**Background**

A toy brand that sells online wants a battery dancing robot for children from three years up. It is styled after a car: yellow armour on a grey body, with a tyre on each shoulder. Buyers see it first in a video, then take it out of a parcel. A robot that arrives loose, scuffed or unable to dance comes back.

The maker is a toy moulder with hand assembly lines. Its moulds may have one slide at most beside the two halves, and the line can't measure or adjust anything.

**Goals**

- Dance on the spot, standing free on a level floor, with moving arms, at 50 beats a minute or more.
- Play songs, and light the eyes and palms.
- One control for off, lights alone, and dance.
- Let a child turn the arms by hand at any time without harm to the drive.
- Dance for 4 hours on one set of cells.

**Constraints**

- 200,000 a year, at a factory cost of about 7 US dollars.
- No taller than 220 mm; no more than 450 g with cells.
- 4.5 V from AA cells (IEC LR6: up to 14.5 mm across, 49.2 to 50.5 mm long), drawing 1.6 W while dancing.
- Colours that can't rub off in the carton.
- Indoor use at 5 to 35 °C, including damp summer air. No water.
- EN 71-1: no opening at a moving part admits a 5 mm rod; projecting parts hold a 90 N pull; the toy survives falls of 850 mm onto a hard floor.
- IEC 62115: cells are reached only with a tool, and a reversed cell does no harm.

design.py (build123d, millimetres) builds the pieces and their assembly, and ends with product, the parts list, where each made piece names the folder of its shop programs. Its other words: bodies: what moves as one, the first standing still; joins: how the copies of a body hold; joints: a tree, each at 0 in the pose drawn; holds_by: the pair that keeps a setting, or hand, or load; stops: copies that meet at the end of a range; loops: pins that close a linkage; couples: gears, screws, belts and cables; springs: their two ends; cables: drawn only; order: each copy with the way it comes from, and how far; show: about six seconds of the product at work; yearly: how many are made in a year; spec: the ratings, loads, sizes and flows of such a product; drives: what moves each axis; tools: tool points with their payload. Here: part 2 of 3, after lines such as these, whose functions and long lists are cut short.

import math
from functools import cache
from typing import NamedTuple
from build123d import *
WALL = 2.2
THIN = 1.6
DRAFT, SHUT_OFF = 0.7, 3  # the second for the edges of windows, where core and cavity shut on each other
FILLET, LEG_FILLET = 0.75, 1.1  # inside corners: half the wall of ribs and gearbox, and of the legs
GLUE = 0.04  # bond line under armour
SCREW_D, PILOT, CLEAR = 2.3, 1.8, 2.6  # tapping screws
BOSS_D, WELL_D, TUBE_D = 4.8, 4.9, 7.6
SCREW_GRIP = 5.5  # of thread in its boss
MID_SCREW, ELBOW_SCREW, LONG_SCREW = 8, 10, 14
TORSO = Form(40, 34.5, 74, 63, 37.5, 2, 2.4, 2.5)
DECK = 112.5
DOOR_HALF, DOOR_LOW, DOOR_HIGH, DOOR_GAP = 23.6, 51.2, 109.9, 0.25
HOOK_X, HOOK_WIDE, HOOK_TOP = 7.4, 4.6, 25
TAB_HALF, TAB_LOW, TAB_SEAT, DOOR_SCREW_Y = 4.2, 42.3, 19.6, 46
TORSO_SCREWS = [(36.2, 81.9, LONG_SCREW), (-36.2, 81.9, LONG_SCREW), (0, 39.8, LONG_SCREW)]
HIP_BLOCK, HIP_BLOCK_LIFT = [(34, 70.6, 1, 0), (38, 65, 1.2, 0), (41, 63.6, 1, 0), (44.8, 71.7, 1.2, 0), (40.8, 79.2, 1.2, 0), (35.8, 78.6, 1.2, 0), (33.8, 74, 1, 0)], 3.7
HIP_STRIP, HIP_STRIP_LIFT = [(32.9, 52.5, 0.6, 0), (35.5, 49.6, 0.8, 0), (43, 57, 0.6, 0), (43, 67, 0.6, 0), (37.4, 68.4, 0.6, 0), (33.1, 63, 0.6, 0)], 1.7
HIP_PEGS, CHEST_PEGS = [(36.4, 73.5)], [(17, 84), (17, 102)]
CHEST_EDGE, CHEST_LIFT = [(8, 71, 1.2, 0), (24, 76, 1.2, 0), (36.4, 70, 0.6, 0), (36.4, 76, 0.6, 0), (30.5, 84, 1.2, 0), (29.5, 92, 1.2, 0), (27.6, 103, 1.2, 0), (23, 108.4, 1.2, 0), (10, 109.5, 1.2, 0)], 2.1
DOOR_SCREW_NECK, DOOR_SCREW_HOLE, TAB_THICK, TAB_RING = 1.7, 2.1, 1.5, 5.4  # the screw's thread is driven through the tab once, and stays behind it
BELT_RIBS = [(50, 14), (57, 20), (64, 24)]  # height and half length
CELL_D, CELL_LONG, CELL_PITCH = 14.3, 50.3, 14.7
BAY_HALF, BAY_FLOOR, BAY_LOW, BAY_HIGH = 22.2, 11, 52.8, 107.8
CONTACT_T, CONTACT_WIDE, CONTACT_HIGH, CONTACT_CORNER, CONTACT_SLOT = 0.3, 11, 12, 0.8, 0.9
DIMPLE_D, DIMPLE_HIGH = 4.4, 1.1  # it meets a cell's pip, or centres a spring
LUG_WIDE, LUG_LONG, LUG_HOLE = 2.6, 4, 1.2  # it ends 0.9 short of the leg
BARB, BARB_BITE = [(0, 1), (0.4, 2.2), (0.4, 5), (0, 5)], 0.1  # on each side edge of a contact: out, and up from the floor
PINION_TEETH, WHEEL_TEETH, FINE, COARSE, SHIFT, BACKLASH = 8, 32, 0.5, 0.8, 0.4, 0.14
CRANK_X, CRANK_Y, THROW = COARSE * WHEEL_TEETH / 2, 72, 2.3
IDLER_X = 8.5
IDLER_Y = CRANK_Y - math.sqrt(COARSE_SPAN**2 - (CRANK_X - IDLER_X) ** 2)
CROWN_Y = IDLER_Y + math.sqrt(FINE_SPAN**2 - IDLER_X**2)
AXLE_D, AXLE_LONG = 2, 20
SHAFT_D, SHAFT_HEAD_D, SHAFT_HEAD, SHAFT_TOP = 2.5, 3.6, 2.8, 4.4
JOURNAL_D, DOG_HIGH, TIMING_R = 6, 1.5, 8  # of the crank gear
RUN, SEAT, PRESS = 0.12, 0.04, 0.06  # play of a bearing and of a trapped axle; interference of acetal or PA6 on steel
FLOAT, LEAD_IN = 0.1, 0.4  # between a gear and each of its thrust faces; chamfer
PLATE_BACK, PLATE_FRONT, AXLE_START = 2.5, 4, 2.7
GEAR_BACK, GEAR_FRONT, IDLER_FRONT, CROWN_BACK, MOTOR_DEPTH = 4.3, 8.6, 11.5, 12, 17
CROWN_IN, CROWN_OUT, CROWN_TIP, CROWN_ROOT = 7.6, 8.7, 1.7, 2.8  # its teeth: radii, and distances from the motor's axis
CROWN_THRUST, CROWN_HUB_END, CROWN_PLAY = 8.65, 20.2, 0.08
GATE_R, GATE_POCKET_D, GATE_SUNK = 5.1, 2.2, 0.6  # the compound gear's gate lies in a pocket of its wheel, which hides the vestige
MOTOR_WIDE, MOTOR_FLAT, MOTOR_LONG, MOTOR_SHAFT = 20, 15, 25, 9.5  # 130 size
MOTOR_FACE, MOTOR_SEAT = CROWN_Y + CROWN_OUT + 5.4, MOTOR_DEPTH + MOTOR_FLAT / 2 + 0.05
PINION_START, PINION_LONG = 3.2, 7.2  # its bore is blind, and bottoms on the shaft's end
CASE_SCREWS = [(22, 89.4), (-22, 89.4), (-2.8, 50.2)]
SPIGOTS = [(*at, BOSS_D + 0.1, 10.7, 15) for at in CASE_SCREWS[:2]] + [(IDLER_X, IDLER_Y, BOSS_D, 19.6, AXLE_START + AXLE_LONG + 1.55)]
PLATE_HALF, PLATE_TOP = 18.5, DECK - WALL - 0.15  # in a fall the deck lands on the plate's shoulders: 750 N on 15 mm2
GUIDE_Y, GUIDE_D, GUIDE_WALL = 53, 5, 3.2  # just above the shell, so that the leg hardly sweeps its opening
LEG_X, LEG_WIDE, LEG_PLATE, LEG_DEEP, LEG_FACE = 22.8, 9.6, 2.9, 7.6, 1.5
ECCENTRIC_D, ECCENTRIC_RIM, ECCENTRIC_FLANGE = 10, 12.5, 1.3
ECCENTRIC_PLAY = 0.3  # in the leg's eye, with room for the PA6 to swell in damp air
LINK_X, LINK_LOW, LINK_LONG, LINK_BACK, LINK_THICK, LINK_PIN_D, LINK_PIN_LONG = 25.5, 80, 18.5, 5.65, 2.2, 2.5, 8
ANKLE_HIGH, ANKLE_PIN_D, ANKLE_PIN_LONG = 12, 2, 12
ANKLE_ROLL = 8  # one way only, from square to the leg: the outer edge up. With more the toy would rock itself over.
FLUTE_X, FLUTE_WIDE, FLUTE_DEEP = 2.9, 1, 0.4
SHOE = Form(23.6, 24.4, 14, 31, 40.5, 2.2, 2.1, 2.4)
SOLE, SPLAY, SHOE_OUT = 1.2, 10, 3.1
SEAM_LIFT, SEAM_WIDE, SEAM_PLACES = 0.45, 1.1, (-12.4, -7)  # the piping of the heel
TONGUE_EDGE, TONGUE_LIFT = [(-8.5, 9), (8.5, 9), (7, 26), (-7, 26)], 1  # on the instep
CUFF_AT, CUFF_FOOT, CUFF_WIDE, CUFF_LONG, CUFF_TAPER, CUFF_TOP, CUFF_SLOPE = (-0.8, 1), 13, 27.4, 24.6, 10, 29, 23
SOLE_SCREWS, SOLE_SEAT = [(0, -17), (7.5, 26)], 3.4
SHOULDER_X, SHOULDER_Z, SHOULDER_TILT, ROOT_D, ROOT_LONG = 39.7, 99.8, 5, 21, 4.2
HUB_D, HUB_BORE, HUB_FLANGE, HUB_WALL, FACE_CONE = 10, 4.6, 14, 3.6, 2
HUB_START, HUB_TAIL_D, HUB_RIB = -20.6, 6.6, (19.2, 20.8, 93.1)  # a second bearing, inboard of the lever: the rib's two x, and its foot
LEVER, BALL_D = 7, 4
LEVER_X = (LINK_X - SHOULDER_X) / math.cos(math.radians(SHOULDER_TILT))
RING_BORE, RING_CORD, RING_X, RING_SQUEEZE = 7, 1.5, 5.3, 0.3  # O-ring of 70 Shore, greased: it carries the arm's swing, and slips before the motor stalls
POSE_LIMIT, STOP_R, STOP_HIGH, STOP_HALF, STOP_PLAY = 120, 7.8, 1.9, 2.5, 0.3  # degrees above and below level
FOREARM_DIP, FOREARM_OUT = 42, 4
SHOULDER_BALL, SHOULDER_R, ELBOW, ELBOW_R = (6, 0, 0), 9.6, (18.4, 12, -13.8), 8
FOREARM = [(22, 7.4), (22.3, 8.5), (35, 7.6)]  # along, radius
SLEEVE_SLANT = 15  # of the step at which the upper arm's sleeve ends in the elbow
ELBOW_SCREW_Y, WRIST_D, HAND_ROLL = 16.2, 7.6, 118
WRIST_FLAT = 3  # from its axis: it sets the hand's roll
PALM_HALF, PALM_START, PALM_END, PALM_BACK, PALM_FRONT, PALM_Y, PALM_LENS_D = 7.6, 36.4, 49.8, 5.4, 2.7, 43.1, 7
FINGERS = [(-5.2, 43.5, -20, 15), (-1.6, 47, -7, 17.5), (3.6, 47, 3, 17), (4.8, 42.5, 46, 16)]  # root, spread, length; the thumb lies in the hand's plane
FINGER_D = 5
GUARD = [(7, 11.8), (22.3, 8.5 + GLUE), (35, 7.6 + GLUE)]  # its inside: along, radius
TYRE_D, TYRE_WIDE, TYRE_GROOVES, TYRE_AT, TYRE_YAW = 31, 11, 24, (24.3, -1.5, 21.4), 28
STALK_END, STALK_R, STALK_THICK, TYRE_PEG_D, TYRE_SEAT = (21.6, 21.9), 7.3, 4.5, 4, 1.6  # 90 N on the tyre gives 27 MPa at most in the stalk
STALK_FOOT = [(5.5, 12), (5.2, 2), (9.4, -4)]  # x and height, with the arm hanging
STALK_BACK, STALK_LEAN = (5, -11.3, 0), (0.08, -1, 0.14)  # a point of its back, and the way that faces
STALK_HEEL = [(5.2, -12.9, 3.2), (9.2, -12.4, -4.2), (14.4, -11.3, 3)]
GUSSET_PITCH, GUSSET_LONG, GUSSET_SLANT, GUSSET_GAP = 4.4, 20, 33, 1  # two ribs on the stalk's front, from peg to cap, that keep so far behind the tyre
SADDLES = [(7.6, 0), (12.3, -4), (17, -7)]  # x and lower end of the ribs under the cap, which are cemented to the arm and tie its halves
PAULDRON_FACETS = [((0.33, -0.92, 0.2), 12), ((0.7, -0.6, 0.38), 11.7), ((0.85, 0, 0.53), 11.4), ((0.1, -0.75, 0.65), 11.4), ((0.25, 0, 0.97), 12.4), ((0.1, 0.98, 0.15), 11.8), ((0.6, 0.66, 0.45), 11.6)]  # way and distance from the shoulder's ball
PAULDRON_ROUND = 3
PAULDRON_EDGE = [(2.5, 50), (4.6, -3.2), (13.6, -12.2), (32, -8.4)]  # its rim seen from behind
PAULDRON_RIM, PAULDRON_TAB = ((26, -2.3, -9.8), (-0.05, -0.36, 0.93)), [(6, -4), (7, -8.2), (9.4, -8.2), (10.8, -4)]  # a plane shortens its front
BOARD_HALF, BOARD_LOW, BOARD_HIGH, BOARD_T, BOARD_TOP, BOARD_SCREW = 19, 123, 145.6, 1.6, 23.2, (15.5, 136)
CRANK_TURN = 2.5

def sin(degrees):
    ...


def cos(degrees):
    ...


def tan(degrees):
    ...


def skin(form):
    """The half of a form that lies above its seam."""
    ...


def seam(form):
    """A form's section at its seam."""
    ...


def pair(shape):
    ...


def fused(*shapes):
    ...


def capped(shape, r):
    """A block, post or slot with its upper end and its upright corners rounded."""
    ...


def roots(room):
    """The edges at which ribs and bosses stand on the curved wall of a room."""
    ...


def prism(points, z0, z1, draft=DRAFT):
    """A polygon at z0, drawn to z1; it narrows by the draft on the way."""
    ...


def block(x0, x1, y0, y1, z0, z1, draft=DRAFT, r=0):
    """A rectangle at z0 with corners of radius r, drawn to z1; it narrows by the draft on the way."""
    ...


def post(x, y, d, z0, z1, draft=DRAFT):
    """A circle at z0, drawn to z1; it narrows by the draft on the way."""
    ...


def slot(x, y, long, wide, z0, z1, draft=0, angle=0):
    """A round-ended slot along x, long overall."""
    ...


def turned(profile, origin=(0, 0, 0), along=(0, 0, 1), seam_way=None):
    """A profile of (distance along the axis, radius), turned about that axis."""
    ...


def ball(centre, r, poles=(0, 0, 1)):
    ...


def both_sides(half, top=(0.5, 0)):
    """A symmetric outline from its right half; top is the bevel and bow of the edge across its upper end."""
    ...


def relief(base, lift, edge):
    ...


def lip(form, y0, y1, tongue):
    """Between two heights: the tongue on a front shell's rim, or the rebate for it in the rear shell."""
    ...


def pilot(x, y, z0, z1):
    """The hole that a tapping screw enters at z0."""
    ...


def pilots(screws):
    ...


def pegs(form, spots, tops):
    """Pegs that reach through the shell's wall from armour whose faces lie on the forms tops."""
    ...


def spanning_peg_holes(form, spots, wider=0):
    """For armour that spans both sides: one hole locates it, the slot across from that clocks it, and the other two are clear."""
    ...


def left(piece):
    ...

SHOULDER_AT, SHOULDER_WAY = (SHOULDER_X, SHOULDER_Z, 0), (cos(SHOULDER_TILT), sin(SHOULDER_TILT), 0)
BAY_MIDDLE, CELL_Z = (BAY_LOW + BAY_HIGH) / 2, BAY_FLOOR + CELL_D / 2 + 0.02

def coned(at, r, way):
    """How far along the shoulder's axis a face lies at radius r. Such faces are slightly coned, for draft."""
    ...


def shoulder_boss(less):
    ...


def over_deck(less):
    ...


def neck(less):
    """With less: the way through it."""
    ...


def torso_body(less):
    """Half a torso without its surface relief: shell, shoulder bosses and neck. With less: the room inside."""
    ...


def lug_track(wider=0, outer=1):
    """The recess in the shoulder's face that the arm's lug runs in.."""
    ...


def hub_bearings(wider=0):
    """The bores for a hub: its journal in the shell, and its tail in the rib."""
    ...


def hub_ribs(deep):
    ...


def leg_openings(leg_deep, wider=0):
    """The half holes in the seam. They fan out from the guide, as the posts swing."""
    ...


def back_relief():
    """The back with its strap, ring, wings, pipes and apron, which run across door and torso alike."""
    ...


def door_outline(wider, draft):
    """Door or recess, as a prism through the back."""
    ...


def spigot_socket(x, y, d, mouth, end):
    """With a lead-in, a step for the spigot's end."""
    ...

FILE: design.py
def make_front_torso():
    sockets = [(-x, *more) for x, *more in SPIGOTS]
    x, y, _, mouth, _ = SPIGOTS[0]
    upper_rib, side_rib = block(HUB_RIB[0] + 0.2, HUB_RIB[1] - 0.2, y, HUB_RIB[2] + 1, mouth + 0.5, 32, -0.55), block(x, TORSO.half, y - 0.7, y + 0.7, mouth + 0.5, 32, -0.55)
    stop_rib = Pos(SHOULDER_AT) * Rot(0, 0, SHOULDER_TILT) * block(-4, 3, -STOP_HALF, STOP_HALF, 9, 0, 0.55)
    with BuildPart() as round_sockets:
        add(skin(TORSO.grown(-WALL)))
        add([post(x, y, d + 2.8, mouth, 36, -DRAFT) for x, y, d, mouth, _ in sockets] + pair(side_rib), mode=Mode.SUBTRACT)
        fillet(roots(round_sockets), FILLET)
    with BuildPart() as room:
        add(skin(TORSO.grown(-WALL)))
        add([over_deck(WALL), *hub_ribs(32)], mode=Mode.SUBTRACT)
        on_wall = roots(room)
        fillet([edge for edge in room.edges() if edge in on_wall or (edge.center().Y > DECK - WALL - 0.5 and edge.center().Z > 1)], FILLET)
        add(round_sockets.part, mode=Mode.INTERSECT)
        add([*(boss & block(-60, 60, 20, 150, 0, 20, 0) for boss in pair(shoulder_boss(WALL))), neck(WALL)])
        add([post(x, y, BOSS_D, 0, 30, -DRAFT) for x, y, _ in TORSO_SCREWS] + pair(upper_rib), mode=Mode.SUBTRACT)
    with BuildPart() as shell:
        add(torso_body(0))
        add([relief(TORSO, 1.2, both_sides([(half - 3, y - 2.5, 0.8, 0), (half, y + 2.5, 0.8, 0)], (0.8, 0))) for y, half in BELT_RIBS])
        add(room.part, mode=Mode.SUBTRACT)
        add(leg_openings(LEG_FACE + 0.5) + [one for bearing in hub_bearings() for one in pair(bearing)], mode=Mode.SUBTRACT)
        add(pair(lug_track() - stop_rib), mode=Mode.SUBTRACT)
        add(pilots(TORSO_SCREWS) + spanning_peg_holes(TORSO, CHEST_PEGS), mode=Mode.SUBTRACT)
        add([spigot_socket(*socket) for socket in sockets], mode=Mode.SUBTRACT)
        add(lip(TORSO, 55, 76, tongue=True))
    return shell.part


def door_hooks():
    """Two hooks reach under the torso's edge.."""
    x0, x1 = HOOK_X - HOOK_WIDE / 2, HOOK_X + HOOK_WIDE / 2
    stem = block(x0, x1, DOOR_HIGH - 1.6, DOOR_HIGH + 1, HOOK_TOP - 0.5, 32, 0) & skin(TORSO.grown(-THIN / 2)) & door_outline(0, 0.55)
    return pair(block(x0, x1, DOOR_HIGH - 1.6, DOOR_HIGH + 1.05, HOOK_TOP - 1.4, HOOK_TOP, 0)) + pair(stem)


def make_door():
    with BuildPart() as door:
        add(back_relief())
        add(door_outline(0, 0.55), mode=Mode.INTERSECT)
        add(skin(TORSO.grown(-THIN)), mode=Mode.SUBTRACT)
        add(door_hooks())
        add([block(-17.5, 17.5, y - 0.7, y + 0.7, 34, BAY_FLOOR + 14.7, 0.55) & skin(TORSO.grown(-THIN / 2)) for y in (BAY_MIDDLE - 17, BAY_MIDDLE + 17)])  # keep the cells on their contacts
        with BuildSketch(Plane.YZ):  # the tab for its screw
            Polygon((TAB_LOW - 1, TAB_SEAT), (DOOR_LOW, TAB_SEAT), (DOOR_LOW + 0.2, 28.8), (DOOR_LOW - 1.3, 28.2), (DOOR_LOW - 1.5, TAB_SEAT + TAB_THICK + 0.4), (TAB_LOW - 1, TAB_SEAT + TAB_THICK + 0.4), align=None)
        tab = extrude(amount=TAB_HALF + 1, both=True, mode=Mode.PRIVATE)
        add(tab & block(-TAB_HALF, TAB_HALF, TAB_LOW, DOOR_LOW + 3, TAB_SEAT, 31, 0.55, 1.2))
        add([post(0, DOOR_SCREW_Y, DOOR_SCREW_HOLE, TAB_SEAT - 1, TAB_SEAT + 3, 0), post(0, DOOR_SCREW_Y, TAB_RING, TAB_SEAT + TAB_THICK, TAB_SEAT + 3, -3)], mode=Mode.SUBTRACT)
    return door.part


@cache
def hip_blank():
    return fused(relief(TORSO, HIP_BLOCK_LIFT, HIP_BLOCK), relief(TORSO, HIP_STRIP_LIFT, HIP_STRIP))


@cache
def make_right_hip_armour():
    with BuildPart() as armour:
        add(hip_blank())
        add(skin(TORSO.grown(GLUE)), mode=Mode.SUBTRACT)
        add(pegs(TORSO, HIP_PEGS, [TORSO.grown(HIP_STRIP_LIFT)]))
    return armour.part


def make_left_hip_armour():
    return left(make_right_hip_armour())


def make_chest_armour():  # a car's front with grille and headlamps
    with BuildPart() as armour:
        add(relief(TORSO, CHEST_LIFT, both_sides(CHEST_EDGE, (1.2, -3))))
        add([slot(0, y, long, 1.8, 25, 42) - skin(TORSO.grown(1.3)) for y, long in ((78, 16), (82, 20), (86, 24))], mode=Mode.SUBTRACT)
        add(pair(relief(TORSO.grown(CHEST_LIFT), 0.9, [(14, 89, 0.6, 0), (26, 91, 0.6, 0), (25.5, 97, 0.6, 0), (12, 94, 0.6, 0)])))
        add(pair(hip_blank()))
        add(skin(TORSO.grown(GLUE)), mode=Mode.SUBTRACT)
        add([peg for one in pegs(TORSO, CHEST_PEGS, [TORSO.grown(CHEST_LIFT)] * 2) for peg in pair(one)])
    return armour.part


def dimple_places(cells):
    return [((k - (cells - 1) / 2) * CELL_PITCH, CELL_D / 2) for k in range(cells)]


def contact(cells):
    """A plate with a dimple for each cell. x along the end wall, y up from the bay's floor, z toward the cells."""
    spots = dimple_places(cells)
    half = spots[-1][0] + CONTACT_WIDE / 2
    with BuildPart() as strip:
        with BuildSketch():
            with Locations((0, CONTACT_HIGH / 2)):
                RectangleRounded(2 * half, CONTACT_HIGH, CONTACT_CORNER)
            for side in (1, -1):
                Polygon(*[(side * (half + out), up) for out, up in BARB[::side]], align=None)
            if cells == 1:
                with Locations((0, -LUG_LONG / 2)):
                    Rectangle(LUG_WIDE, LUG_LONG)
                with Locations((0, -LUG_LONG + LUG_WIDE / 2)):
                    Circle(LUG_HOLE / 2, mode=Mode.SUBTRACT)
        extrude(amount=CONTACT_T)
        for level, mode in ((CONTACT_T, Mode.ADD), (0, Mode.SUBTRACT)):
            with Locations(*[(x, y, level + DIMPLE_HIGH / 2) for x, y in spots]):
                Cone(DIMPLE_D / 2 + DIMPLE_HIGH, DIMPLE_D / 2, DIMPLE_HIGH, mode=mode)
    return strip.part


def make_end_contact():
    return contact(1)


def make_bridge_contact():
    return contact(2)


# ======== Gearbox. z is toward the back, so that z = -depth; only the case is drawn from the front.


def teeth(module, count, shift, z0, z1):
    """An involute spur gear of 20 degrees, with a tooth on +x."""
    angle, pitch = math.radians(20), module * count / 2
    base, root, tip = pitch * math.cos(angle), pitch + module * (shift - 1.25), pitch + module * (shift + 0.9)

    def at(r, tooth, side):
        roll = math.acos(min(base / r, 1))
        half = (math.pi / 2 + 2 * shift * math.tan(angle) - BACKLASH / 2) / count + math.tan(angle) - angle - math.tan(roll) + roll
        turn = 2 * math.pi * tooth / count + side * half
        return Vector(r * math.cos(turn), r * math.sin(turn), z0)

    start, edges = max(base, root), []
    radii = [start + (tip - start) * share for share in (0, 0.12, 0.35, 0.65, 1)]
    for tooth in range(count):
        edges += [Edge.make_spline([at(r, tooth, side) for r in radii]) for side in (-1, 1)]
        edges += [Edge.make_line(at(tip, tooth, -1), at(tip, tooth, 1)), Edge.make_line(at(root, tooth, 1), at(root, tooth + 1, -1))]
        if base > root:
            edges += [Edge.make_line(at(root, tooth, side), at(base, tooth, side)) for side in (-1, 1)]
    return Solid.extrude(Face(Wire(edges)), (0, 0, z1 - z0))


def bore(d, mouth, end, at=(0, 0), lead_in=0.25):
    """A hole along z, with a lead-in at its mouth."""
    inward = math.copysign(lead_in, end - mouth)
    return turned([(mouth, 0), (mouth, d / 2 + lead_in), (mouth + inward, d / 2), (end, d / 2), (end, 0)], (*at, 0))


def make_motor_pinion():
    with BuildPart() as pinion:
        add(teeth(FINE, PINION_TEETH, SHIFT, 0, PINION_LONG))
        add(bore(2 - PRESS, 0, MOTOR_SHAFT - PINION_START, lead_in=0.15), mode=Mode.SUBTRACT)
    return pinion.part


def make_crown_gear():
    root, tip = -MOTOR_DEPTH + CROWN_ROOT, -MOTOR_DEPTH + CROWN_TIP
    flanks = [(CROWN_IN - 0.1, 0.38, 0.17), (CROWN_OUT, 0.68, 0.13)]  # radius, half the thickness at root and tip
    tooth = Solid.make_loft([Wire.make_polygon([(r, -low, root + 0.1), (r, low, root + 0.1), (r, high, tip), (r, -high, tip)]) for r, low, high in flanks], ruled=True)
    with BuildPart() as crown:
        add(turned([(-CROWN_BACK, 0), (-CROWN_BACK, CROWN_OUT + 0.05), (root, CROWN_OUT + 0.05), (root, CROWN_IN - 0.3), (-CROWN_BACK - 1.5, CROWN_IN - 0.5), (-CROWN_BACK - 1.5, 2.35), (-CROWN_HUB_END, 2.25), (-CROWN_HUB_END, 0)]))
        with PolarLocations(0, WHEEL_TEETH):
            add(tooth)
        add(teeth(FINE, PINION_TEETH, SHIFT, -CROWN_BACK, -CROWN_THRUST - 0.02))
        add(bore(AXLE_D + CROWN_PLAY, -CROWN_HUB_END, 0), mode=Mode.SUBTRACT)
    return crown.part


def make_compound_gear():
    with BuildPart() as gear:
        add(teeth(FINE, WHEEL_TEETH, -SHIFT, -IDLER_FRONT, -GEAR_FRONT - 0.4))
        add(teeth(COARSE, PINION_TEETH, SHIFT, -GEAR_FRONT - 0.4, -GEAR_BACK))
        add([bore(AXLE_D + RUN, -IDLER_FRONT, 0), post(GATE_R, 0, GATE_POCKET_D, -IDLER_FRONT, GATE_SUNK - IDLER_FRONT, 10)], mode=Mode.SUBTRACT)
    return gear.part


GEAR_FLOOR = GEAR_FRONT + 0.3  # of the crank gears' pocket
TOOTH_LEAD = 90 / WHEEL_TEETH  # of a tooth on the dog: with a quarter pitch, two like gears mesh as mirror images


def dog(wider=0):
    """The half round on the crank gear's journal that clocks the eccentric."""
    return post(0, 0, JOURNAL_D + 2 * wider, -LEG_FACE, -LEG_FACE + DOG_HIGH + wider, 0) & block(-wider, JOURNAL_D, -JOURNAL_D, JOURNAL_D, -5, 5, 0)


def make_crank_gear():
    """Its journal runs in the gear plate. The pair is in time when the large hole of one faces the small hole of the other."""
    front, back, r = FLOAT - GEAR_FLOOR, -PLATE_FRONT - FLOAT, JOURNAL_D / 2
    with BuildPart() as gear:
        add(teeth(COARSE, WHEEL_TEETH, 0, -GEAR_FRONT + 0.1, -GEAR_BACK - 0.3), rotation=(0, 0, TOOTH_LEAD))
        add(post(0, 0, 2 * CRANK_X - 5.4, -GEAR_BACK, -GEAR_FRONT + 1.8, 2), mode=Mode.SUBTRACT)
        add([turned([(front, 0), (front, r + 0.9), (back, r + 0.8), (back, r), (-LEG_FACE, r), (-LEG_FACE, 0)]), dog()])
        add([bore(SHAFT_D - PRESS, front, 5), post(TIMING_R, 0, 2.4, -10, -5, 0), post(-TIMING_R, 0, 1.4, -10, -5, 0)], mode=Mode.SUBTRACT)
    return gear.part


def rod_profile(d, z0, z1, lead_in=0.25):
    return [(z0, 0), (z0, d / 2 - lead_in), (z0 + lead_in, d / 2), (z1 - lead_in, d / 2), (z1, d / 2 - lead_in), (z1, 0)]


def rod(*sizes):
    return turned(rod_profile(*sizes))


GUIDE_TOP, PAD_TOP = LEG_PLATE - LEG_FACE + 0.15, -LEG_FACE - FLOAT  # the legs slide between these
SHAFT_SEAT = FLOAT - GEAR_FLOOR
CRANK_SHAFT = (rod_profile(SHAFT_HEAD_D, SHAFT_SEAT - SHAFT_HEAD, SHAFT_SEAT)[:3] + [(SHAFT_SEAT, SHAFT_HEAD_D / 2), (SHAFT_SEAT, SHAFT_D / 2)]
               + rod_profile(SHAFT_D, SHAFT_SEAT, SHAFT_TOP)[3:])


def make_crank_shaft():
    """Its head stops on the gear, and runs in the gear case. Knurled under the gear and under the eccentric."""
    with BuildPart() as shaft:
        add(turned(CRANK_SHAFT))
    return shaft.part


def make_eccentric():
    """It is pressed on until it meets the crank gear's journal."""
    r, rim, top = (ECCENTRIC_D - ECCENTRIC_PLAY) / 2, ECCENTRIC_RIM / 2, GUIDE_TOP + ECCENTRIC_FLANGE
    with BuildPart() as eccentric:
        add(turned([(-LEG_FACE, 0), (-LEG_FACE, r - 0.3), (0.3 - LEG_FACE, r - 0.03), (GUIDE_TOP, r), (GUIDE_TOP, rim), (top, rim), (top, 0)], (THROW, 0, 0)))  # the flange keeps the leg on
        add(post(0, 0, 5.4, top, SHAFT_TOP, 1))
        add([post(0, 0, SHAFT_D - PRESS, -5, 5, 0), dog(0.04)], mode=Mode.SUBTRACT)
        add(post(THROW + 2.3, 0, 3, top, 1.1, 1), mode=Mode.SUBTRACT)
    return eccentric.part


def gear_room(wall, floor=None, steps=0):
    """The pockets of the case, seen from the front, with so much wall round them. floor: a flat plate of their outline, to that depth.
    steps: the radius where one meets the next."""
    z0, draft = PLATE_FRONT, 0 if floor else DRAFT

    def to(depth):
        return floor or depth + wall

    half = MOTOR_WIDE / 2 + 0.6 + wall
    pockets = [slot(0, CRANK_Y, 4 * CRANK_X + 3 + 2 * wall, 2 * CRANK_X + 3 + 2 * wall, z0, to(GEAR_FLOOR), 2 * draft),
               *(post(x, y, 2 * (CROWN_OUT + 0.7 + wall), z0, to(MOTOR_DEPTH - 1.2), 2 * draft) for x, y in ((-IDLER_X, IDLER_Y), (0, CROWN_Y))),
               block(-3.25 - wall, 3.25 + wall, CROWN_Y - 3.25 - wall, MOTOR_FACE + 3, z0, to(CROWN_HUB_END + FLOAT), draft),  # centres the motor's nose, and takes the crown gear's hub
               block(-half, half, MOTOR_FACE - 0.3 - wall, MOTOR_FACE + MOTOR_LONG + 0.3 + wall, z0, to(MOTOR_SEAT + FILLET), draft)]
    with BuildPart() as room:
        add(pockets if floor else [capped(pocket, FILLET + wall) for pocket in pockets])
        if steps:
            fillet([edge for edge in room.edges(Select.NEW) if edge.center().Z > z0 + 0.1], steps)
    return room.part


def motor_tail_notch(wider=0):
    return block(-5.9 - wider, 5.9 + wider, MOTOR_FACE + MOTOR_LONG - 2, MOTOR_FACE + MOTOR_LONG + 4, PLATE_FRONT, MOTOR_DEPTH + 5.3 + wider, SHUT_OFF)


def case_lugs(x_sign, z0, z1, d, draft):
    """The screw bosses, and the webs that tie the upper two to the wall."""
    lugs = [post(x_sign * x, y, d, z0, z1, draft) for x, y in CASE_SCREWS]
    for x, y in CASE_SCREWS[:2]:
        way = Vector(-x_sign * x, CRANK_Y - 6 - y).normalized()
        lugs.append(slot(x_sign * x + 3.4 * way.X, y + 3.4 * way.Y, 6.4, d - 3.2, z0, min(z1, GEAR_FRONT + 1), draft, math.degrees(math.atan2(way.Y, way.X))))
    return lugs


def spigot(x, y, d, mouth, end):
    r = d / 2 - 0.03
    return turned([(mouth - 3, 0), (mouth - 3, r + 0.03), (end - LEAD_IN, r - 0.045), (end, r - LEAD_IN), (end, 0)], (x, y, 0))

def make_gear_case():
    axles, axle_end, shaft_end = [(-IDLER_X, IDLER_Y), (0, CROWN_Y)], AXLE_START + AXLE_LONG + 0.25, SHAFT_HEAD - SHAFT_SEAT
    away = math.degrees(math.atan2(IDLER_Y - CROWN_Y, -IDLER_X))
    with BuildPart() as thrust:  # for the compound gear: a half round, on the side away from the crown gear
        add(post(0, 0, 7, IDLER_FRONT + FLOAT, MOTOR_DEPTH - 1, -DRAFT))
        add(block(0, -6, -6, 6, MOTOR_DEPTH, IDLER_FRONT, -DRAFT), mode=Mode.SUBTRACT)
    with BuildPart() as case:
        add(gear_room(1.5, steps=FILLET))
        add(case_lugs(-1, PLATE_FRONT, SPIGOTS[0][3] - 0.3, BOSS_D + 0.4, DRAFT))
        add([spigot(-x, *more) for x, *more in SPIGOTS])
        fillet(case.edges().filter_by(GeomType.CIRCLE).sort_by_distance((-IDLER_X, IDLER_Y, MOTOR_DEPTH))[0], FILLET)  # the root of the lower spigot
        add(post(-CASE_SCREWS[2][0], CASE_SCREWS[2][1], BOSS_D, GEAR_FRONT, PLATE_BACK + MID_SCREW + 3))
        add(pair(post(CRANK_X, CRANK_Y, SHAFT_HEAD_D + 3, GEAR_FRONT + 1, shaft_end + 0.2)))
        add(post(0, CROWN_Y, BOSS_D, CROWN_HUB_END, axle_end + 1.3))
        add([gear_room(0), motor_tail_notch()], mode=Mode.SUBTRACT)
        add(Pos(axles[0]) * Rot(0, 0, away) * thrust.part)
        add([block(-6, 6, y - 0.5, y + 0.5, MOTOR_SEAT + FILLET + 0.2, MOTOR_SEAT) for y in (MOTOR_FACE + 4, MOTOR_FACE + 21)])  # the motor lies on these, clear of the corners
        add(pair(bore(SHAFT_HEAD_D + RUN, GEAR_FLOOR, 14, (CRANK_X, CRANK_Y))), mode=Mode.SUBTRACT)
        add([post(x, y, AXLE_D + SEAT, axle_end, IDLER_FRONT, -0.55) for x, y in axles], mode=Mode.SUBTRACT)
        add([pilot(-x, y, PLATE_FRONT, PLATE_BACK + MID_SCREW + (3 if y > CRANK_Y else 1.5)) for x, y in CASE_SCREWS], mode=Mode.SUBTRACT)
    return case.part


def make_gear_plate():
    axles, (lug_x, lug_y) = ((IDLER_X, IDLER_Y), (0, CROWN_Y)), CASE_SCREWS[0]
    web = [(lug_x + 2.4, CRANK_Y + 4), (lug_x + 2.4, lug_y), (PLATE_HALF, lug_y + 3), (PLATE_HALF, PLATE_TOP)]
    with BuildPart() as lid:
        add(gear_room(1.5, floor=2 * PLATE_FRONT - PLATE_BACK).rotate(Axis.Y, 180).translate((0, 0, PLATE_FRONT - PLATE_BACK)))
        add(case_lugs(1, -PLATE_FRONT, -PLATE_BACK, BOSS_D + 1, 0))
        add(prism(web + [(-x, y) for x, y in web[::-1]], -PLATE_FRONT, -PLATE_BACK, 0))
        add(slot(0, GUIDE_Y, 2 * CRANK_X + 13, 13, -PLATE_FRONT, -PLATE_BACK))
        add(pair(slot(CRANK_X, (CRANK_Y + GUIDE_Y) / 2 + 1, CRANK_Y - GUIDE_Y + 13, 11, -PLATE_BACK, PAD_TOP, angle=90)))  # the legs slide on these
        add(pair(turned([(PAD_TOP, 0), (PAD_TOP, GUIDE_D / 2), (GUIDE_TOP - 0.3, GUIDE_D / 2 - 0.03), (GUIDE_TOP, GUIDE_D / 2 - 0.3), (GUIDE_TOP, 0)], (CRANK_X, GUIDE_Y, 0))))
        add(block(-0.85, 0.85, CROWN_Y + 4, BAY_HIGH - 4, -PLATE_BACK, BAY_FLOOR - 1.45))  # bears on the bay's floor
        fillet(lid.edges(Select.LAST).filter_by_position(Axis.Z, -PLATE_BACK - 0.01, 0.01 - PLATE_BACK), FILLET)
        add(block(-4.6, 4.6, DOOR_SCREW_Y - 1.6, IDLER_Y, -PLATE_FRONT, -PLATE_BACK, 0))
        add(pair(block(1.5, 4.1, DOOR_SCREW_Y - 1.3, DOOR_SCREW_Y + 1.3, -PLATE_BACK, TAB_SEAT - 4.05, 0.55)))  # keep the door's nut in its pocket
        add(post(IDLER_X, IDLER_Y, 4.6, -PLATE_FRONT, FLOAT - GEAR_BACK, 0))  # thrust face of the compound gear
        add([post(x, y, 4.6, -PLATE_BACK, PAD_TOP, 0) for x, y in axles])
        motor_ribs = [block(-6, 6, y - 0.7, y + 0.7, -PLATE_FRONT, -MOTOR_DEPTH + MOTOR_FLAT / 2 + 0.02) for y in (MOTOR_FACE + 12, MOTOR_FACE + 21)]  # hold the motor down
        add([*motor_ribs, post(0, CROWN_Y, 4.4, -PLATE_FRONT, -CROWN_THRUST)])  # and the crown gear's thrust post
        fillet(lid.edges(Select.LAST).filter_by_position(Axis.Z, -PLATE_FRONT - 0.01, 0.01 - PLATE_FRONT), FILLET)
        add(pair(bore(JOURNAL_D + RUN, -PLATE_FRONT, 1, (CRANK_X, CRANK_Y))) + pair(pilot(CRANK_X, GUIDE_Y, GUIDE_TOP, -5)), mode=Mode.SUBTRACT)
        add([bore(AXLE_D + SEAT, -face, -AXLE_START, at) for at, face in zip(axles, (GEAR_BACK - FLOAT, CROWN_THRUST))], mode=Mode.SUBTRACT)
        add([post(x, y, CLEAR, 0, -5, 0) for x, y in CASE_SCREWS], mode=Mode.SUBTRACT)
    return lid.part


# ======== Legs and shoes. The two cranks turn against each other: both legs swing to the same side, and one rises as the other sinks.
# A leg that leans outward takes its shoe with it, onto the inner edge; the body leans 10 degrees over the other shoe, and each leaves the floor in turn by about 1 mm.


def leg_pose(side, crank=CRANK_TURN):
    """The centre of a leg's eccentric, and how far the leg is turned, seen from behind."""
    centre = Vector(side * CRANK_X + THROW * cos(crank), CRANK_Y + side * THROW * sin(crank))
    return centre, math.degrees(math.atan2(side * CRANK_X - centre.X, centre.Y - GUIDE_Y))


def on_leg(side, x, y, crank=CRANK_TURN):
    centre, swing = leg_pose(side, crank)
    return centre + Vector(side * x, y).rotate(Axis.Z, swing)


POST_X, LINK_AT = LEG_X - CRANK_X, (LINK_X - CRANK_X, LINK_LOW - CRANK_Y)
LEG_LONG = (on_leg(1, POST_X, 0).Y - ANKLE_HIGH) / cos(leg_pose(1)[1])  # the right sole stands on the floor


@cache
def make_right_leg():
    """The origin is the centre of its eccentric. Only the post shows."""
    guide, w, knee, lobe = GUIDE_Y - CRANK_Y, LEG_WIDE / 2, -19, GUIDE_D / 2 + GUIDE_WALL
    foot, back = guide - THROW - lobe, LEG_DEEP - LEG_FACE
    with BuildPart() as gusset:
        add(prism([(POST_X - w + 0.9, knee - 1), (POST_X + w - 0.9, knee - 1), (POST_X - w + 2.2, -6.6), (POST_X - w - 1.6, -7.6)], 0, LEG_DEEP, 1))
        split(bisect_by=Plane((0, -7, LEG_PLATE - LEG_FACE - 0.4), z_dir=(0, sin(12), cos(12))), keep=Keep.BOTTOM)
    with BuildPart() as leg:
        with BuildSketch(Plane.XY.offset(-LEG_FACE)):
            Polygon((0, foot), (POST_X - w + 1, foot), (POST_X - w + 1, knee - 1), (POST_X + w - 0.3, knee - 1), (POST_X + w - 0.3, knee + 2), (9, -2), (LINK_AT[0] + 2, LINK_AT[1] - 2.6),
                    (LINK_AT[0], LINK_AT[1] + 3.2), (0, 7), (-lobe, 0), (-lobe, guide - THROW), align=None)
            Circle(ECCENTRIC_D / 2 + 2.6)
            with Locations(LINK_AT):
                Circle(3.4)
            with Locations((0, guide - THROW)):
                Circle(lobe)
            Circle(ECCENTRIC_D / 2, mode=Mode.SUBTRACT)
            with Locations((0, guide)):  # the closed slot that runs on the guide: 70 N on the shoe gives 50 MPa in its wall
                SlotCenterToCenter(2 * THROW + 0.4, GUIDE_D + RUN, rotation=90, mode=Mode.SUBTRACT)
        extrude(amount=LEG_PLATE)
        add(block(POST_X - w, POST_X + w, -LEG_LONG - w + 0.5, knee, -LEG_FACE, back, 0.55, 2.2))
        fillet(leg.edges().sort_by_distance((POST_X - w, foot, 0))[0], LEG_FILLET)  # where the post leaves the plate
        add(capped(block(POST_X - w + WALL, POST_X + w - WALL, -LEG_LONG + 3.6, knee - WALL, -LEG_FACE, back - WALL, 1), LEG_FILLET), mode=Mode.SUBTRACT)
        add([slot(POST_X + way * FLUTE_X, (knee - LEG_LONG) / 2, LEG_LONG + knee - 8, FLUTE_WIDE, back - FLUTE_DEEP, back + 1, angle=90) for way in (1, -1)], mode=Mode.SUBTRACT)
        add([gusset.part, post(*LINK_AT, 6, 0, LINK_BACK - 0.15)])
        add([post(*LINK_AT, 3.2, -LEG_FACE, LINK_BACK + LINK_THICK - LINK_PIN_LONG + 1.6, 1), post(POST_X, -LEG_LONG, 2.8, -LEG_FACE, -0.5, 20)], mode=Mode.SUBTRACT)
        add([bore(LINK_PIN_D - PRESS, LINK_BACK - 0.15, -3, LINK_AT), post(POST_X, -LEG_LONG, ANKLE_PIN_D - PRESS, -3, 9, 0)], mode=Mode.SUBTRACT)
    return leg.part


def make_left_leg():
    return left(make_right_leg())


def make_arm_link():
    """From the pin on the leg to the ball of the shoulder's lever, which slides in the upper eye."""
    with BuildPart() as link:
        with BuildSketch():
            Rectangle(3.6, LINK_LONG, align=(Align.CENTER, Align.MIN))
            Circle(3)
            with Locations((0, LINK_LONG)):
                Circle(3.7)
        extrude(amount=LINK_THICK)
        add([bore(LINK_PIN_D + RUN, 0, LINK_THICK), bore(BALL_D + RUN, 0, LINK_THICK, (0, LINK_LONG), LEAD_IN)], mode=Mode.SUBTRACT)
    return link.part


LINK_PIN = [(-LINK_PIN_LONG, 0), (-LINK_PIN_LONG, LINK_PIN_D / 2 - 0.25), (0.25 - LINK_PIN_LONG, LINK_PIN_D / 2), (0, LINK_PIN_D / 2), (0, 2.3), (0.65, 2.3), (0.9, 2.05), (0.9, 0)]


def make_link_pin():
    with BuildPart() as pin:
        add(turned(LINK_PIN))
    return pin.part


SHOE_LIE = Pos(SHOE_OUT, 0, 0) * Rot(0, 0, -SPLAY)
ANKLE_Z, CRADLE = ANKLE_HIGH - SOLE, LEG_DEEP / 2 + 0.2


@cache
def shoe_body(less):
    """Dome and cuff, from the rim at z = 0, with the ankle over the origin. With less: the room inside."""
    (x, y), half, long = CUFF_AT, CUFF_WIDE / 2 - less, CUFF_LONG / 2 - less
    with BuildPart() as cuff:
        add(SHOE_LIE * block(x - half, x + half, y - long, y + long, CUFF_FOOT, 38, CUFF_TAPER, long - 2.4))
        split(bisect_by=Plane((0, 0, CUFF_TOP - less / cos(CUFF_SLOPE)), z_dir=(-sin(CUFF_SLOPE), 0, cos(CUFF_SLOPE))), keep=Keep.BOTTOM)
        if not less:
            fillet(cuff.faces().sort_by(Axis.Z)[-1].edges(), 0.7)
    return fused(SHOE_LIE * skin(SHOE.grown(-less)), cuff.part)


def cuff_opening():
    """The post meets its sides at the ends of the ankle's roll."""
    def section(z, deep):
        inner, outer = -LEG_WIDE / 2, LEG_WIDE / 2 / cos(ANKLE_ROLL) + (z - ANKLE_Z) * tan(ANKLE_ROLL)
        return Wire.make_polygon([(inner, -deep, z), (outer, -deep, z), (outer, deep, z), (inner, deep, z)])

    return Solid.make_loft([section(22, CRADLE + 0.05), section(38, CRADLE + 0.25)], ruled=True)


def ankle_bore(z):
    return Solid.make_cylinder(ANKLE_PIN_D / 2 + RUN / 2, 20, Plane((0, -10, z), x_dir=(1, 0, 0), z_dir=(0, 1, 0)))


@cache
def make_right_shoe():
    piping = [skin(SHOE.grown(SEAM_LIFT)) & block(-30, 30, y - SEAM_WIDE / 2 - 0.2, y + SEAM_WIDE / 2 + 0.2, 0, 28, 0.55) for y in SEAM_PLACES]
    with BuildPart() as room:
        add(shoe_body(WALL))
        # ribs over the ankle pin, and the sole's bosses
        front_rib, rear_rib = (block(-4.5, 4.5, way * (CRADLE + 0.3), way * (CRADLE + 1.7), ANKLE_Z, 36, -0.55) for way in (1, -1))
        add(front_rib, mode=Mode.SUBTRACT)
        fillet(room.faces().filter_by(GeomType.PLANE).sort_by(Axis.Z)[-1].edges(), FILLET)
        add([post(x, y, BOSS_D, SOLE_SEAT + THIN - SOLE, 26, -DRAFT) for x, y in SOLE_SCREWS], mode=Mode.SUBTRACT)
        fillet(room.edges(Select.NEW), FILLET)
        add(rear_rib, mode=Mode.SUBTRACT)
    with BuildPart() as shoe:
        add(shoe_body(0))
        add([SHOE_LIE * bead for bead in piping])
        add(SHOE_LIE * (skin(SHOE.grown(TONGUE_LIFT)) & prism(TONGUE_EDGE, 18, 28, 6)))
        add(room.part, mode=Mode.SUBTRACT)
        add([cuff_opening(), ankle_bore(ANKLE_Z)], mode=Mode.SUBTRACT)
        add([pilot(x, y, SOLE_SEAT, SOLE_SEAT + MID_SCREW + 2) for x, y in SOLE_SCREWS], mode=Mode.SUBTRACT)
    return shoe.part


def make_left_shoe():
    return left(make_right_shoe())


@cache
def make_right_sole():
    """It stands on z = 0. Only its edge shows."""
    with BuildPart() as sole:
        extrude(SHOE_LIE * seam(SHOE.grown(0.2)), amount=SOLE, dir=(0, 0, 1))
        extrude(SHOE_LIE * seam(SHOE.grown(-WALL - 0.2)), amount=SOLE + 1.6, dir=(0, 0, 1))  # spigot in the shoe
        add([block(-4.5, 4.5, way * (CRADLE + 0.1), way * (CRADLE + 2.5), SOLE, ANKLE_HIGH, 0.55) for way in (1, -1)])
        add([post(x, y, TUBE_D + 0.4, SOLE, SOLE_SEAT + THIN, 2) for x, y in SOLE_SCREWS])
        add(ankle_bore(ANKLE_HIGH), mode=Mode.SUBTRACT)
        add([hole for x, y in SOLE_SCREWS for hole in (post(x, y, WELL_D + 0.1, 0, SOLE_SEAT, 1), post(x, y, CLEAR, 0, 9, 0))], mode=Mode.SUBTRACT)
    return sole.part


def make_left_sole():
    return left(make_right_sole())


# ======== Arms

HUB_END, ROOT_WALL = RING_X + 2.2, 1.9


def forearm(side=1):
    """The forearm's axis is y."""
    return Pos(side * ELBOW[0], *ELBOW[1:]) * Rot(0, 0, -side * FOREARM_OUT) * Pos(0, -ELBOW[1], 0)


def hub_bore():
    return Solid.make_cone(HUB_BORE / 2 - 0.28, HUB_BORE / 2, HUB_END - HUB_START, Plane((HUB_START, 0, 0), z_dir=(1, 0, 0)))


def make_shoulder_hub():
    """A hollow spindle along x: tail, lever, flange inside the torso, journal, flange inside the arm, groove of the slip ring."""
    r, flange, inner, outer, groove = HUB_D / 2, HUB_FLANGE / 2, -HUB_WALL - 0.22, ROOT_WALL + 0.12, RING_BORE / 2
    tail = [(HUB_START, 0), (HUB_START + 0.1, HUB_TAIL_D / 2), (LEVER_X - 3.6, HUB_TAIL_D / 2), (LEVER_X - 2.4, r - 0.7)]
    profile = [*tail, (inner - 1.6, r - 0.7), (inner - 1.5, flange), (coned(inner, flange, -1), flange), (inner, r), (outer, r),
               (coned(outer, flange - 0.6, 1), flange - 0.6), (outer + 1.6, flange - 0.6), (outer + 1.7, groove + 0.7), (RING_X - 1.05, groove + 0.7), (RING_X - 1, groove),
               (RING_X + 1, groove), (RING_X + 1.05, groove + 0.7), (HUB_END - 0.5, groove + 0.7), (HUB_END, groove), (HUB_END, 0)]
    with BuildPart() as hub:
        add(turned(profile, along=(1, 0, 0), seam_way=(0, 1, 0)))
        add(Solid.make_cylinder(1.3, LEVER - 3, Plane((LEVER_X, -3, 0), z_dir=(0, -1, 0))))
        add(ball((LEVER_X, -LEVER, 0), BALL_D / 2, (0, 1, 0)))
        add(hub_bore(), mode=Mode.SUBTRACT)
    return hub.part


def beyond_sleeve(less):
    """All that lies round the elbow's neck, in front of the upper arm's sleeve."""
    with BuildPart() as beyond:
        for way in (1, -1):  # drafted for each half
            add(Plane(Vector(ELBOW) + (0, -less, 1), z_dir=(sin(SLEEVE_SLANT), cos(SLEEVE_SLANT), way * tan(1))) * Box(60, 60, 20, align=(Align.CENTER, Align.CENTER, Align.MIN), mode=Mode.PRIVATE))
        add(forearm() * Solid.make_cylinder(FOREARM[0][1] - less, 40, Plane((0, 0, 0), x_dir=(1, 0, 0.6), z_dir=(0, 1, 0))), mode=Mode.SUBTRACT)
    return beyond.part


@cache
def arm_body(less):
    """Root, upper arm, elbow and forearm. With less: the room inside."""
    root, way = ROOT_D / 2 - less, Vector(ELBOW) - Vector(SHOULDER_BALL)
    face = 0.1 + (ROOT_WALL - 0.1) * less / THIN
    big, small, long = SHOULDER_R - less, ELBOW_R - less, way.length
    lean = math.degrees(math.asin((big - small) / long))
    with BuildPart() as upper:
        with BuildSketch(Plane(SHOULDER_BALL, x_dir=way, z_dir=way.cross(Vector(0.2, -0.3, 1)))):
            with BuildLine():
                shoulder = CenterArc((0, 0), big, 180, -90 - lean)
                elbow = CenterArc((long, 0), small, 90 - lean, lean - 90)
                Line(shoulder @ 1, elbow @ 0)
                Line(elbow @ 1, shoulder @ 0)
            make_face()
        revolve(axis=Axis(SHOULDER_BALL, way))
        split(bisect_by=Plane.YZ.offset(face + 0.5))
        add(beyond_sleeve(less), mode=Mode.SUBTRACT)
    (neck_end, neck), (cuff_start, cuff), (wrist_end, wrist) = FOREARM
    sleeve = [(ELBOW[1], 0), (ELBOW[1], neck - less), (neck_end + less, neck - less), (cuff_start + less, cuff - less), (wrist_end - less, wrist - less), (wrist_end + 0.3 - less, 0)]
    with BuildPart() as arm:
        add(turned([(coned(face, 0, 1), 0), (coned(face, root, 1), root), (ROOT_LONG, root), (ROOT_LONG + 1.2, root - 1.6), (ROOT_LONG + 1.2, 0)], along=(1, 0, 0), seam_way=(0, -1, 1)))
        add(upper.part)
        add(forearm() * turned(sleeve, along=(0, 1, 0), seam_way=(1, 0, 0.6)))
    return arm.part


def under_arm_seam():
    """All that lies under the seam of the arm's halves, which slopes with the upper arm."""
    way = Vector(ELBOW[0] - SHOULDER_BALL[0], ELBOW[1])
    with BuildPart() as under:
        with BuildSketch(Plane(SHOULDER_BALL, x_dir=way, z_dir=way.cross(Vector(0, 0, 1)))):
            Polygon((-60, 0), (-60, -60), (80, -60), (80, ELBOW[2]), (way.length - 1.5, ELBOW[2]), (2, 0), align=None)
        extrude(amount=80, both=True)
        with BuildSketch(Plane.XZ):  # it stays level in the root
            Polygon((-20, 0), (-20, -30), (7.4, -30), (3.2, 0), align=None)
        extrude(amount=30, both=True)
    return under.part


def wrist_flat(wider=0):
    """All that lies beyond the flat on the wrist, which faces the body."""
    return block(-WRIST_FLAT - wider, -WRIST_D, FOREARM[2][0] - THIN, PALM_START - 0.2, -WRIST_D, WRIST_D, 0)


def arm_bores(wider=0):
    """For the hub and for the wrist."""
    wrist = Solid.make_cylinder(WRIST_D / 2 + 0.05 + wider, 5, Plane((0, FOREARM[2][0] - 3, 0), z_dir=(0, 1, 0)))
    return [Solid.make_cylinder(HUB_D / 2 + 0.1 + wider, 6, Plane((-3, 0, 0), z_dir=(1, 0, 0))), forearm() * (wrist - wrist_flat(0.05 + wider))]


ELBOW_SEAT = ELBOW[2] - ELBOW_SCREW + SCREW_GRIP


@cache
def arm_shell():
    x, z, r = ELBOW[0], ELBOW[2], RING_BORE / 2 + RING_CORD - RING_SQUEEZE
    with BuildPart() as room:
        add(arm_body(THIN))
        # the rib that squeezes the slip ring, and the screw's boss
        add(turned([(RING_X - 1, r), (coned(RING_X - 1, 14, -1), 14), (coned(RING_X + 1, 14, 1), 14), (RING_X + 1, r)], along=(1, 0, 0), seam_way=(0, -1, 1)), mode=Mode.SUBTRACT)
        add([post(x, ELBOW_SCREW_Y, BOSS_D, z, z + 12, -DRAFT), post(x, ELBOW_SCREW_Y, TUBE_D - 0.8, z, z - 12, -DRAFT)], mode=Mode.SUBTRACT)
    with BuildPart() as lug:
        add(turned([(coned(-STOP_HIGH, 0, 1), 0), (coned(-STOP_HIGH, STOP_R, 1), STOP_R), (0.8, STOP_R), (0.8, 0)], along=(1, 0, 0), seam_way=(0, 1, 0)))
        for way in (1, -1):
            flank = Vector(0, -sin(POSE_LIMIT), way * cos(POSE_LIMIT))
            split(bisect_by=Plane(flank * STOP_HALF, z_dir=flank))
    with BuildPart() as shell:
        add([arm_body(0), lug.part])
        add(turned([(z + 5, 0), (z + 5, 3.2), (z + 8.2, 3.05), (z + 8.2, 2.1), (z + 7.8, 1.9), (z + 8.2, 1.6), (z + 8.2, 0)], (x, ELBOW_SCREW_Y, 0)))  # mock pivot
        add(room.part, mode=Mode.SUBTRACT)
        add(arm_bores(), mode=Mode.SUBTRACT)
    return shell.part


@cache
def make_right_arm_top():
    with BuildPart() as half:
        add(arm_shell())
        add(under_arm_seam(), mode=Mode.SUBTRACT)
        add(pilot(ELBOW[0], ELBOW_SCREW_Y, ELBOW[2] - 0.5, ELBOW_SEAT + ELBOW_SCREW + 0.8), mode=Mode.SUBTRACT)
    return half.part


def elbow_well(wider=0):
    return post(ELBOW[0], ELBOW_SCREW_Y, WELL_D + 2 * wider, ELBOW_SEAT + wider, -25, -DRAFT)


@cache
def make_right_arm_bottom():
    with BuildPart() as half:
        add(arm_shell())
        add(under_arm_seam(), mode=Mode.INTERSECT)
        add([elbow_well(), post(ELBOW[0], ELBOW_SCREW_Y, CLEAR, ELBOW[2] + 1, ELBOW_SEAT - 1, 0)], mode=Mode.SUBTRACT)
    return half.part


def make_left_arm_top():
    return left(make_right_arm_top())


def make_left_arm_bottom():
    return left(make_right_arm_bottom())


def finger(x, y, spread, long):
    r, way = FINGER_D / 2, Vector(sin(spread), cos(spread))
    knuckles = [p for at in (long - 9.2, long - 5) for p in ((at - 0.4, r), (at, r - 0.35), (at + 0.4, r))]
    with BuildPart() as digit:
        with BuildSketch(Plane((x, y, 0), x_dir=way)):
            with BuildLine():
                Polyline((long, 0), (0, 0), (0, r), *knuckles, (long - r, r))
                RadiusArc((long - r, r), (long, 0), r)
            make_face()
        revolve(axis=Axis((x, y, 0), way))
    return digit.part


def hand_back(wider=0, longer=0):
    return block(-PALM_HALF - wider, PALM_HALF + wider, PALM_START - wider, PALM_END + longer, 0, PALM_BACK + wider, 4, 3.4)


@cache
def make_right_hand():
    """y along the forearm, z out of the back of the hand, which the guard closes."""
    wall, r = FOREARM[2][0] - THIN, WRIST_D / 2
    with BuildPart() as hand:
        add(hand_back())
        add(block(-PALM_HALF, PALM_HALF, PALM_START, PALM_END, 0, -PALM_FRONT, 14, 3.4))
        add(turned([(-1, 0), (-1, 5.3), (-5.2, 5.1), (-5.9, 4.4), (-5.9, 0)], (0, PALM_Y, 0)))
        add([finger(*row) for row in FINGERS])
        add(turned([(wall - 1.5, 0), (wall - 1.4, r + 1.4), (wall - 0.1, r + 1.4), (wall, r), (PALM_START + 1, r), (PALM_START + 1, 0)], along=(0, 1, 0)) - Rot(0, -HAND_ROLL, 0) * wrist_flat())  # wrist
        add(block(-PALM_HALF + THIN, PALM_HALF - THIN, PALM_START + THIN + 0.2, PALM_END - THIN - 0.2, -1, 7, -DRAFT, 2), mode=Mode.SUBTRACT)
        add(block(-1.6, 1.6, wall - 3, PALM_Y, -0.9, 7, -DRAFT), mode=Mode.SUBTRACT)  # way for the lamp's wires
        add(post(0, PALM_Y, PALM_LENS_D + 0.2, 0, -7, 0.55), mode=Mode.SUBTRACT)
    return hand.part


def make_left_hand():
    return left(make_right_hand())


def make_palm_lens():
    """z as in the hand; it holds a 3 mm lamp."""
    r = PALM_LENS_D / 2
    with BuildPart() as lens:
        add(turned([(-6.7, 0), (-6.3, r - 1.2), (-5.7, r - 0.05), (-1, r + 0.03), (-1, r + 1), (0, r + 1), (0, 1.53), (-4.8, 1.53), (-4.8, 0)]))
    return lens.part


GUARD_EDGE = [(GUARD[0][0], 13.8), (12.6, 6.6), (21.6, 0.6), (39.6, 0.6), (41, 2.7), (60, 2.7)]  # its rim seen from the side: along, and out from the forearm's axis


def under_guard():
    with BuildPart() as under:
        with BuildSketch(Plane.YZ):
            Polygon((-30, GUARD_EDGE[0][1]), (-30, -30), (90, -30), (90, GUARD_EDGE[-1][1]), *GUARD_EDGE[::-1], align=None)
        extrude(amount=40, both=True)
    return under.part


def guard_cone(out):
    """The inside of the guard, grown by so much."""
    end = GUARD[-1][0] + 0.3 + out
    return turned([(GUARD[0][0], 0)] + [(y, r + out) for y, r in GUARD[:-1]] + [(end, GUARD[-1][1] + out), (end + 0.3, 0)], along=(0, 1, 0))


@cache
def make_right_guard():
    """In the hand's frame: a flared shield on the forearm, and the plate on the back of the hand."""
    half = PALM_HALF + 2
    with BuildPart() as guard:
        add(guard_cone(THIN))
        add(prism([(-half + 2, PALM_START - 1), (half - 2, PALM_START - 1), (half, PALM_START + 2), (half, PALM_END - 4), (half - 0.6, PALM_END - 1.5), (-half + 0.6, PALM_END - 1.5), (-half, PALM_END - 4), (-half, PALM_START + 2)], 0, PALM_BACK + THIN, 4))
        add([guard_cone(0), hand_back(GLUE, 6), under_guard()], mode=Mode.SUBTRACT)
        add(Solid.make_cylinder(WRIST_D / 2 + 0.3, 4, Plane((0, PALM_START - 3, 0), z_dir=(0, 1, 0))), mode=Mode.SUBTRACT)
    return guard.part


def make_left_guard():
    return left(make_right_guard())


TYRE_WAY = Vector(sin(TYRE_YAW), cos(TYRE_YAW), 0)


def faceted(facets, less):
    with BuildPart() as cap:
        add(block(-8, 40, -25, 25, -24, 20, 0))
        for way, far in facets:
            split(bisect_by=Plane(Vector(SHOULDER_BALL) + Vector(way).normalized() * (far - less), z_dir=way), keep=Keep.BOTTOM)
    return cap.part


def pauldron(less):
    """The cap over the shoulder, before its rim is cut. With less: the hollow under it."""
    with BuildPart() as cap:
        add(faceted(PAULDRON_FACETS, PAULDRON_ROUND))
        offset(amount=PAULDRON_ROUND - less)
    return cap.part


def under_pauldron():
    with BuildPart() as under:
        add(block(-40, 70, -50, 60, -60, 30, 0))
        split(bisect_by=Plane(PAULDRON_RIM[0], z_dir=PAULDRON_RIM[1]), keep=Keep.BOTTOM)
        with BuildSketch(Plane.XZ):
            Polygon(*PAULDRON_TAB, (PAULDRON_TAB[-1][0], 32), (PAULDRON_TAB[0][0], 32), align=None)
        extrude(amount=-60, mode=Mode.SUBTRACT)
        with BuildSketch(Plane.XZ):
            Polygon((-40, PAULDRON_EDGE[0][1]), (-40, -60), (70, -60), (70, PAULDRON_EDGE[-1][1]), *PAULDRON_EDGE[::-1], align=None)
        extrude(amount=60, both=True)
    return under.part


def stalk(thick):
    """A plate with a round end; its edges run along the tyre's axis."""
    back = Plane(STALK_BACK, z_dir=STALK_LEAN)

    def outline(forward):
        def at(x, z):
            return Vector(x, back.origin.Y - ((x - back.origin.X) * back.z_dir.X + z * back.z_dir.Z) / back.z_dir.Y, z) + TYRE_WAY * forward

        less = forward * tan(1)
        end = [at(STALK_END[0] + (STALK_R - less) * cos(a), STALK_END[1] + (STALK_R - less) * sin(a)) for a in (-45, 50, 145)]
        foot = [at(x - less, z) for x, z in STALK_FOOT]
        return Wire([Edge.make_three_point_arc(*end), *Wire.make_polygon([end[2], *foot, end[0]], close=False).edges()])

    return Solid.make_loft([outline(0), outline(thick / cos(TYRE_YAW))], ruled=True)


def stalk_heel():
    """The three-cornered step at the stalk's foot."""
    sunk = [Vector(p) + TYRE_WAY * 2.4 + Vector(spread) for p, spread in zip(STALK_HEEL, ((-0.1, 0, 1.3), (0, 0, -0.3), (0.9, 0, 1.3)))]
    return Solid.make_loft([Wire.make_polygon(STALK_HEEL), Wire.make_polygon(sunk)], ruled=True)


def stalk_gussets():
    """Their edges lie parallel to the tyre, so that they grow from nothing at the peg to their full height at the cap."""
    down_stalk = Plane(TYRE_AT, x_dir=(0, 0, -1), z_dir=TYRE_WAY).location * Rot(0, 0, GUSSET_SLANT)
    return [down_stalk * block(0, GUSSET_LONG, y - THIN / 2, y + THIN / 2, -GUSSET_GAP, -18, -0.55) for y in (GUSSET_PITCH / 2, -GUSSET_PITCH / 2)]


@cache
def make_right_shoulder_armour():
    """z up and y along the tyre's axis, with the arm hanging."""
    with BuildPart() as hollow:
        add(pauldron(THIN))
        add([block(x - THIN / 2, x + THIN / 2, -13, 13, low, 16, -DRAFT) for x, low in SADDLES], mode=Mode.SUBTRACT)
    with BuildPart() as peg:
        add(turned([(-9, 0), (-9, 3.35), (TYRE_SEAT, 3.2), (TYRE_SEAT, TYRE_PEG_D / 2), (TYRE_SEAT + 3.9, TYRE_PEG_D / 2 - 0.04), (TYRE_SEAT + 4.2, TYRE_PEG_D / 2 - 0.3), (TYRE_SEAT + 4.2, 0)], TYRE_AT, TYRE_WAY))
        add(stalk_gussets())
        split(bisect_by=Plane(STALK_BACK, z_dir=STALK_LEAN).offset(-1), keep=Keep.BOTTOM)
    with BuildPart() as armour:
        add(stalk(9))  # a buttress runs from the stalk to the cap's ridge
        add(faceted([(way, far) for way, far in PAULDRON_FACETS if Vector(way).dot(TYRE_WAY) > 0], 0.1), mode=Mode.INTERSECT)
        add([pauldron(0), stalk(STALK_THICK), stalk_heel(), peg.part])
        add([hollow.part, under_pauldron()], mode=Mode.SUBTRACT)
        add(arm_body(-GLUE).rotate(Axis.X, -FOREARM_DIP), mode=Mode.SUBTRACT)
    with BuildPart() as yawed:
        add(armour.part, rotation=(0, 0, TYRE_YAW))
    return yawed.part


def make_left_shoulder_armour():
    return left(make_right_shoulder_armour())


def make_tyre():
    """Hollow behind, at z = 0, and dished in front."""
    r, web = TYRE_D / 2, 6.2
    profile = [(TYRE_SEAT, TYRE_PEG_D / 2 + 0.05), (TYRE_SEAT, 3.3), (web, 3.4), (web, 11.2), (web + 1.8, 12), (web + 1.8, r - 1.9), (0, r - 1.7), (0, r - 0.3), (0.3, r), (8.4, r - 0.25), (8.4, r - 0.6), (8.9, r - 0.65), (10.1, r - 1.1),
               (TYRE_WIDE, r - 2.2), (TYRE_WIDE, 12), (9.6, 11.6), (9.6, 10.8), (web + 1.6, 10.2), (web + 1.6, 4.4), (web + 2.2, 3.8), (web + 2.2, 0), (web, 0), (web, TYRE_PEG_D / 2)]
    groove = Solid.make_loft([Wire.make_polygon([(out - 0.5, -0.2, z), (out + 1, -0.7, z), (out + 1, 0.7, z), (out - 0.5, 0.2, z)]) for z, out in ((-0.1, r), (8.4, r - 0.25), (TYRE_WIDE + 0.1, r - 1.6))], ruled=True)
    with BuildPart() as tyre:
        add(turned(profile, seam_way=(1, 0, 0)))
        with PolarLocations(0, TYRE_GROOVES, start_angle=180 / TYRE_GROOVES):
            add(groove, mode=Mode.SUBTRACT)
        with BuildSketch(Plane.XY.offset(web + 1)):
            with PolarLocations(0, 3):
                SlotArc(Edge.make_circle(8.4, Plane.XY, 30, 100), 1.6)
        extrude(amount=3, mode=Mode.SUBTRACT)
    return tyre.part


# ======== Board

SWITCH_LONG, SWITCH_WIDE, SWITCH_HIGH = 17, 6.6, 8.5

BOARD_OUTLINE = [(-BOARD_HALF + 6, BOARD_LOW), (BOARD_HALF - 6, BOARD_LOW), (BOARD_HALF, BOARD_LOW + 6), (BOARD_HALF, BOARD_HIGH), (-BOARD_HALF, BOARD_HIGH), (-BOARD_HALF, BOARD_LOW + 6)]
BOARD_HOLE = 2.5


def make_board():
    with BuildPart() as board:
        with BuildSketch():
            Polygon(*BOARD_OUTLINE, align=None)
            with Locations(BOARD_SCREW, (-BOARD_SCREW[0], BOARD_SCREW[1])):
                Circle(BOARD_HOLE / 2, mode=Mode.SUBTRACT)
        extrude(amount=BOARD_T)
    return board.part
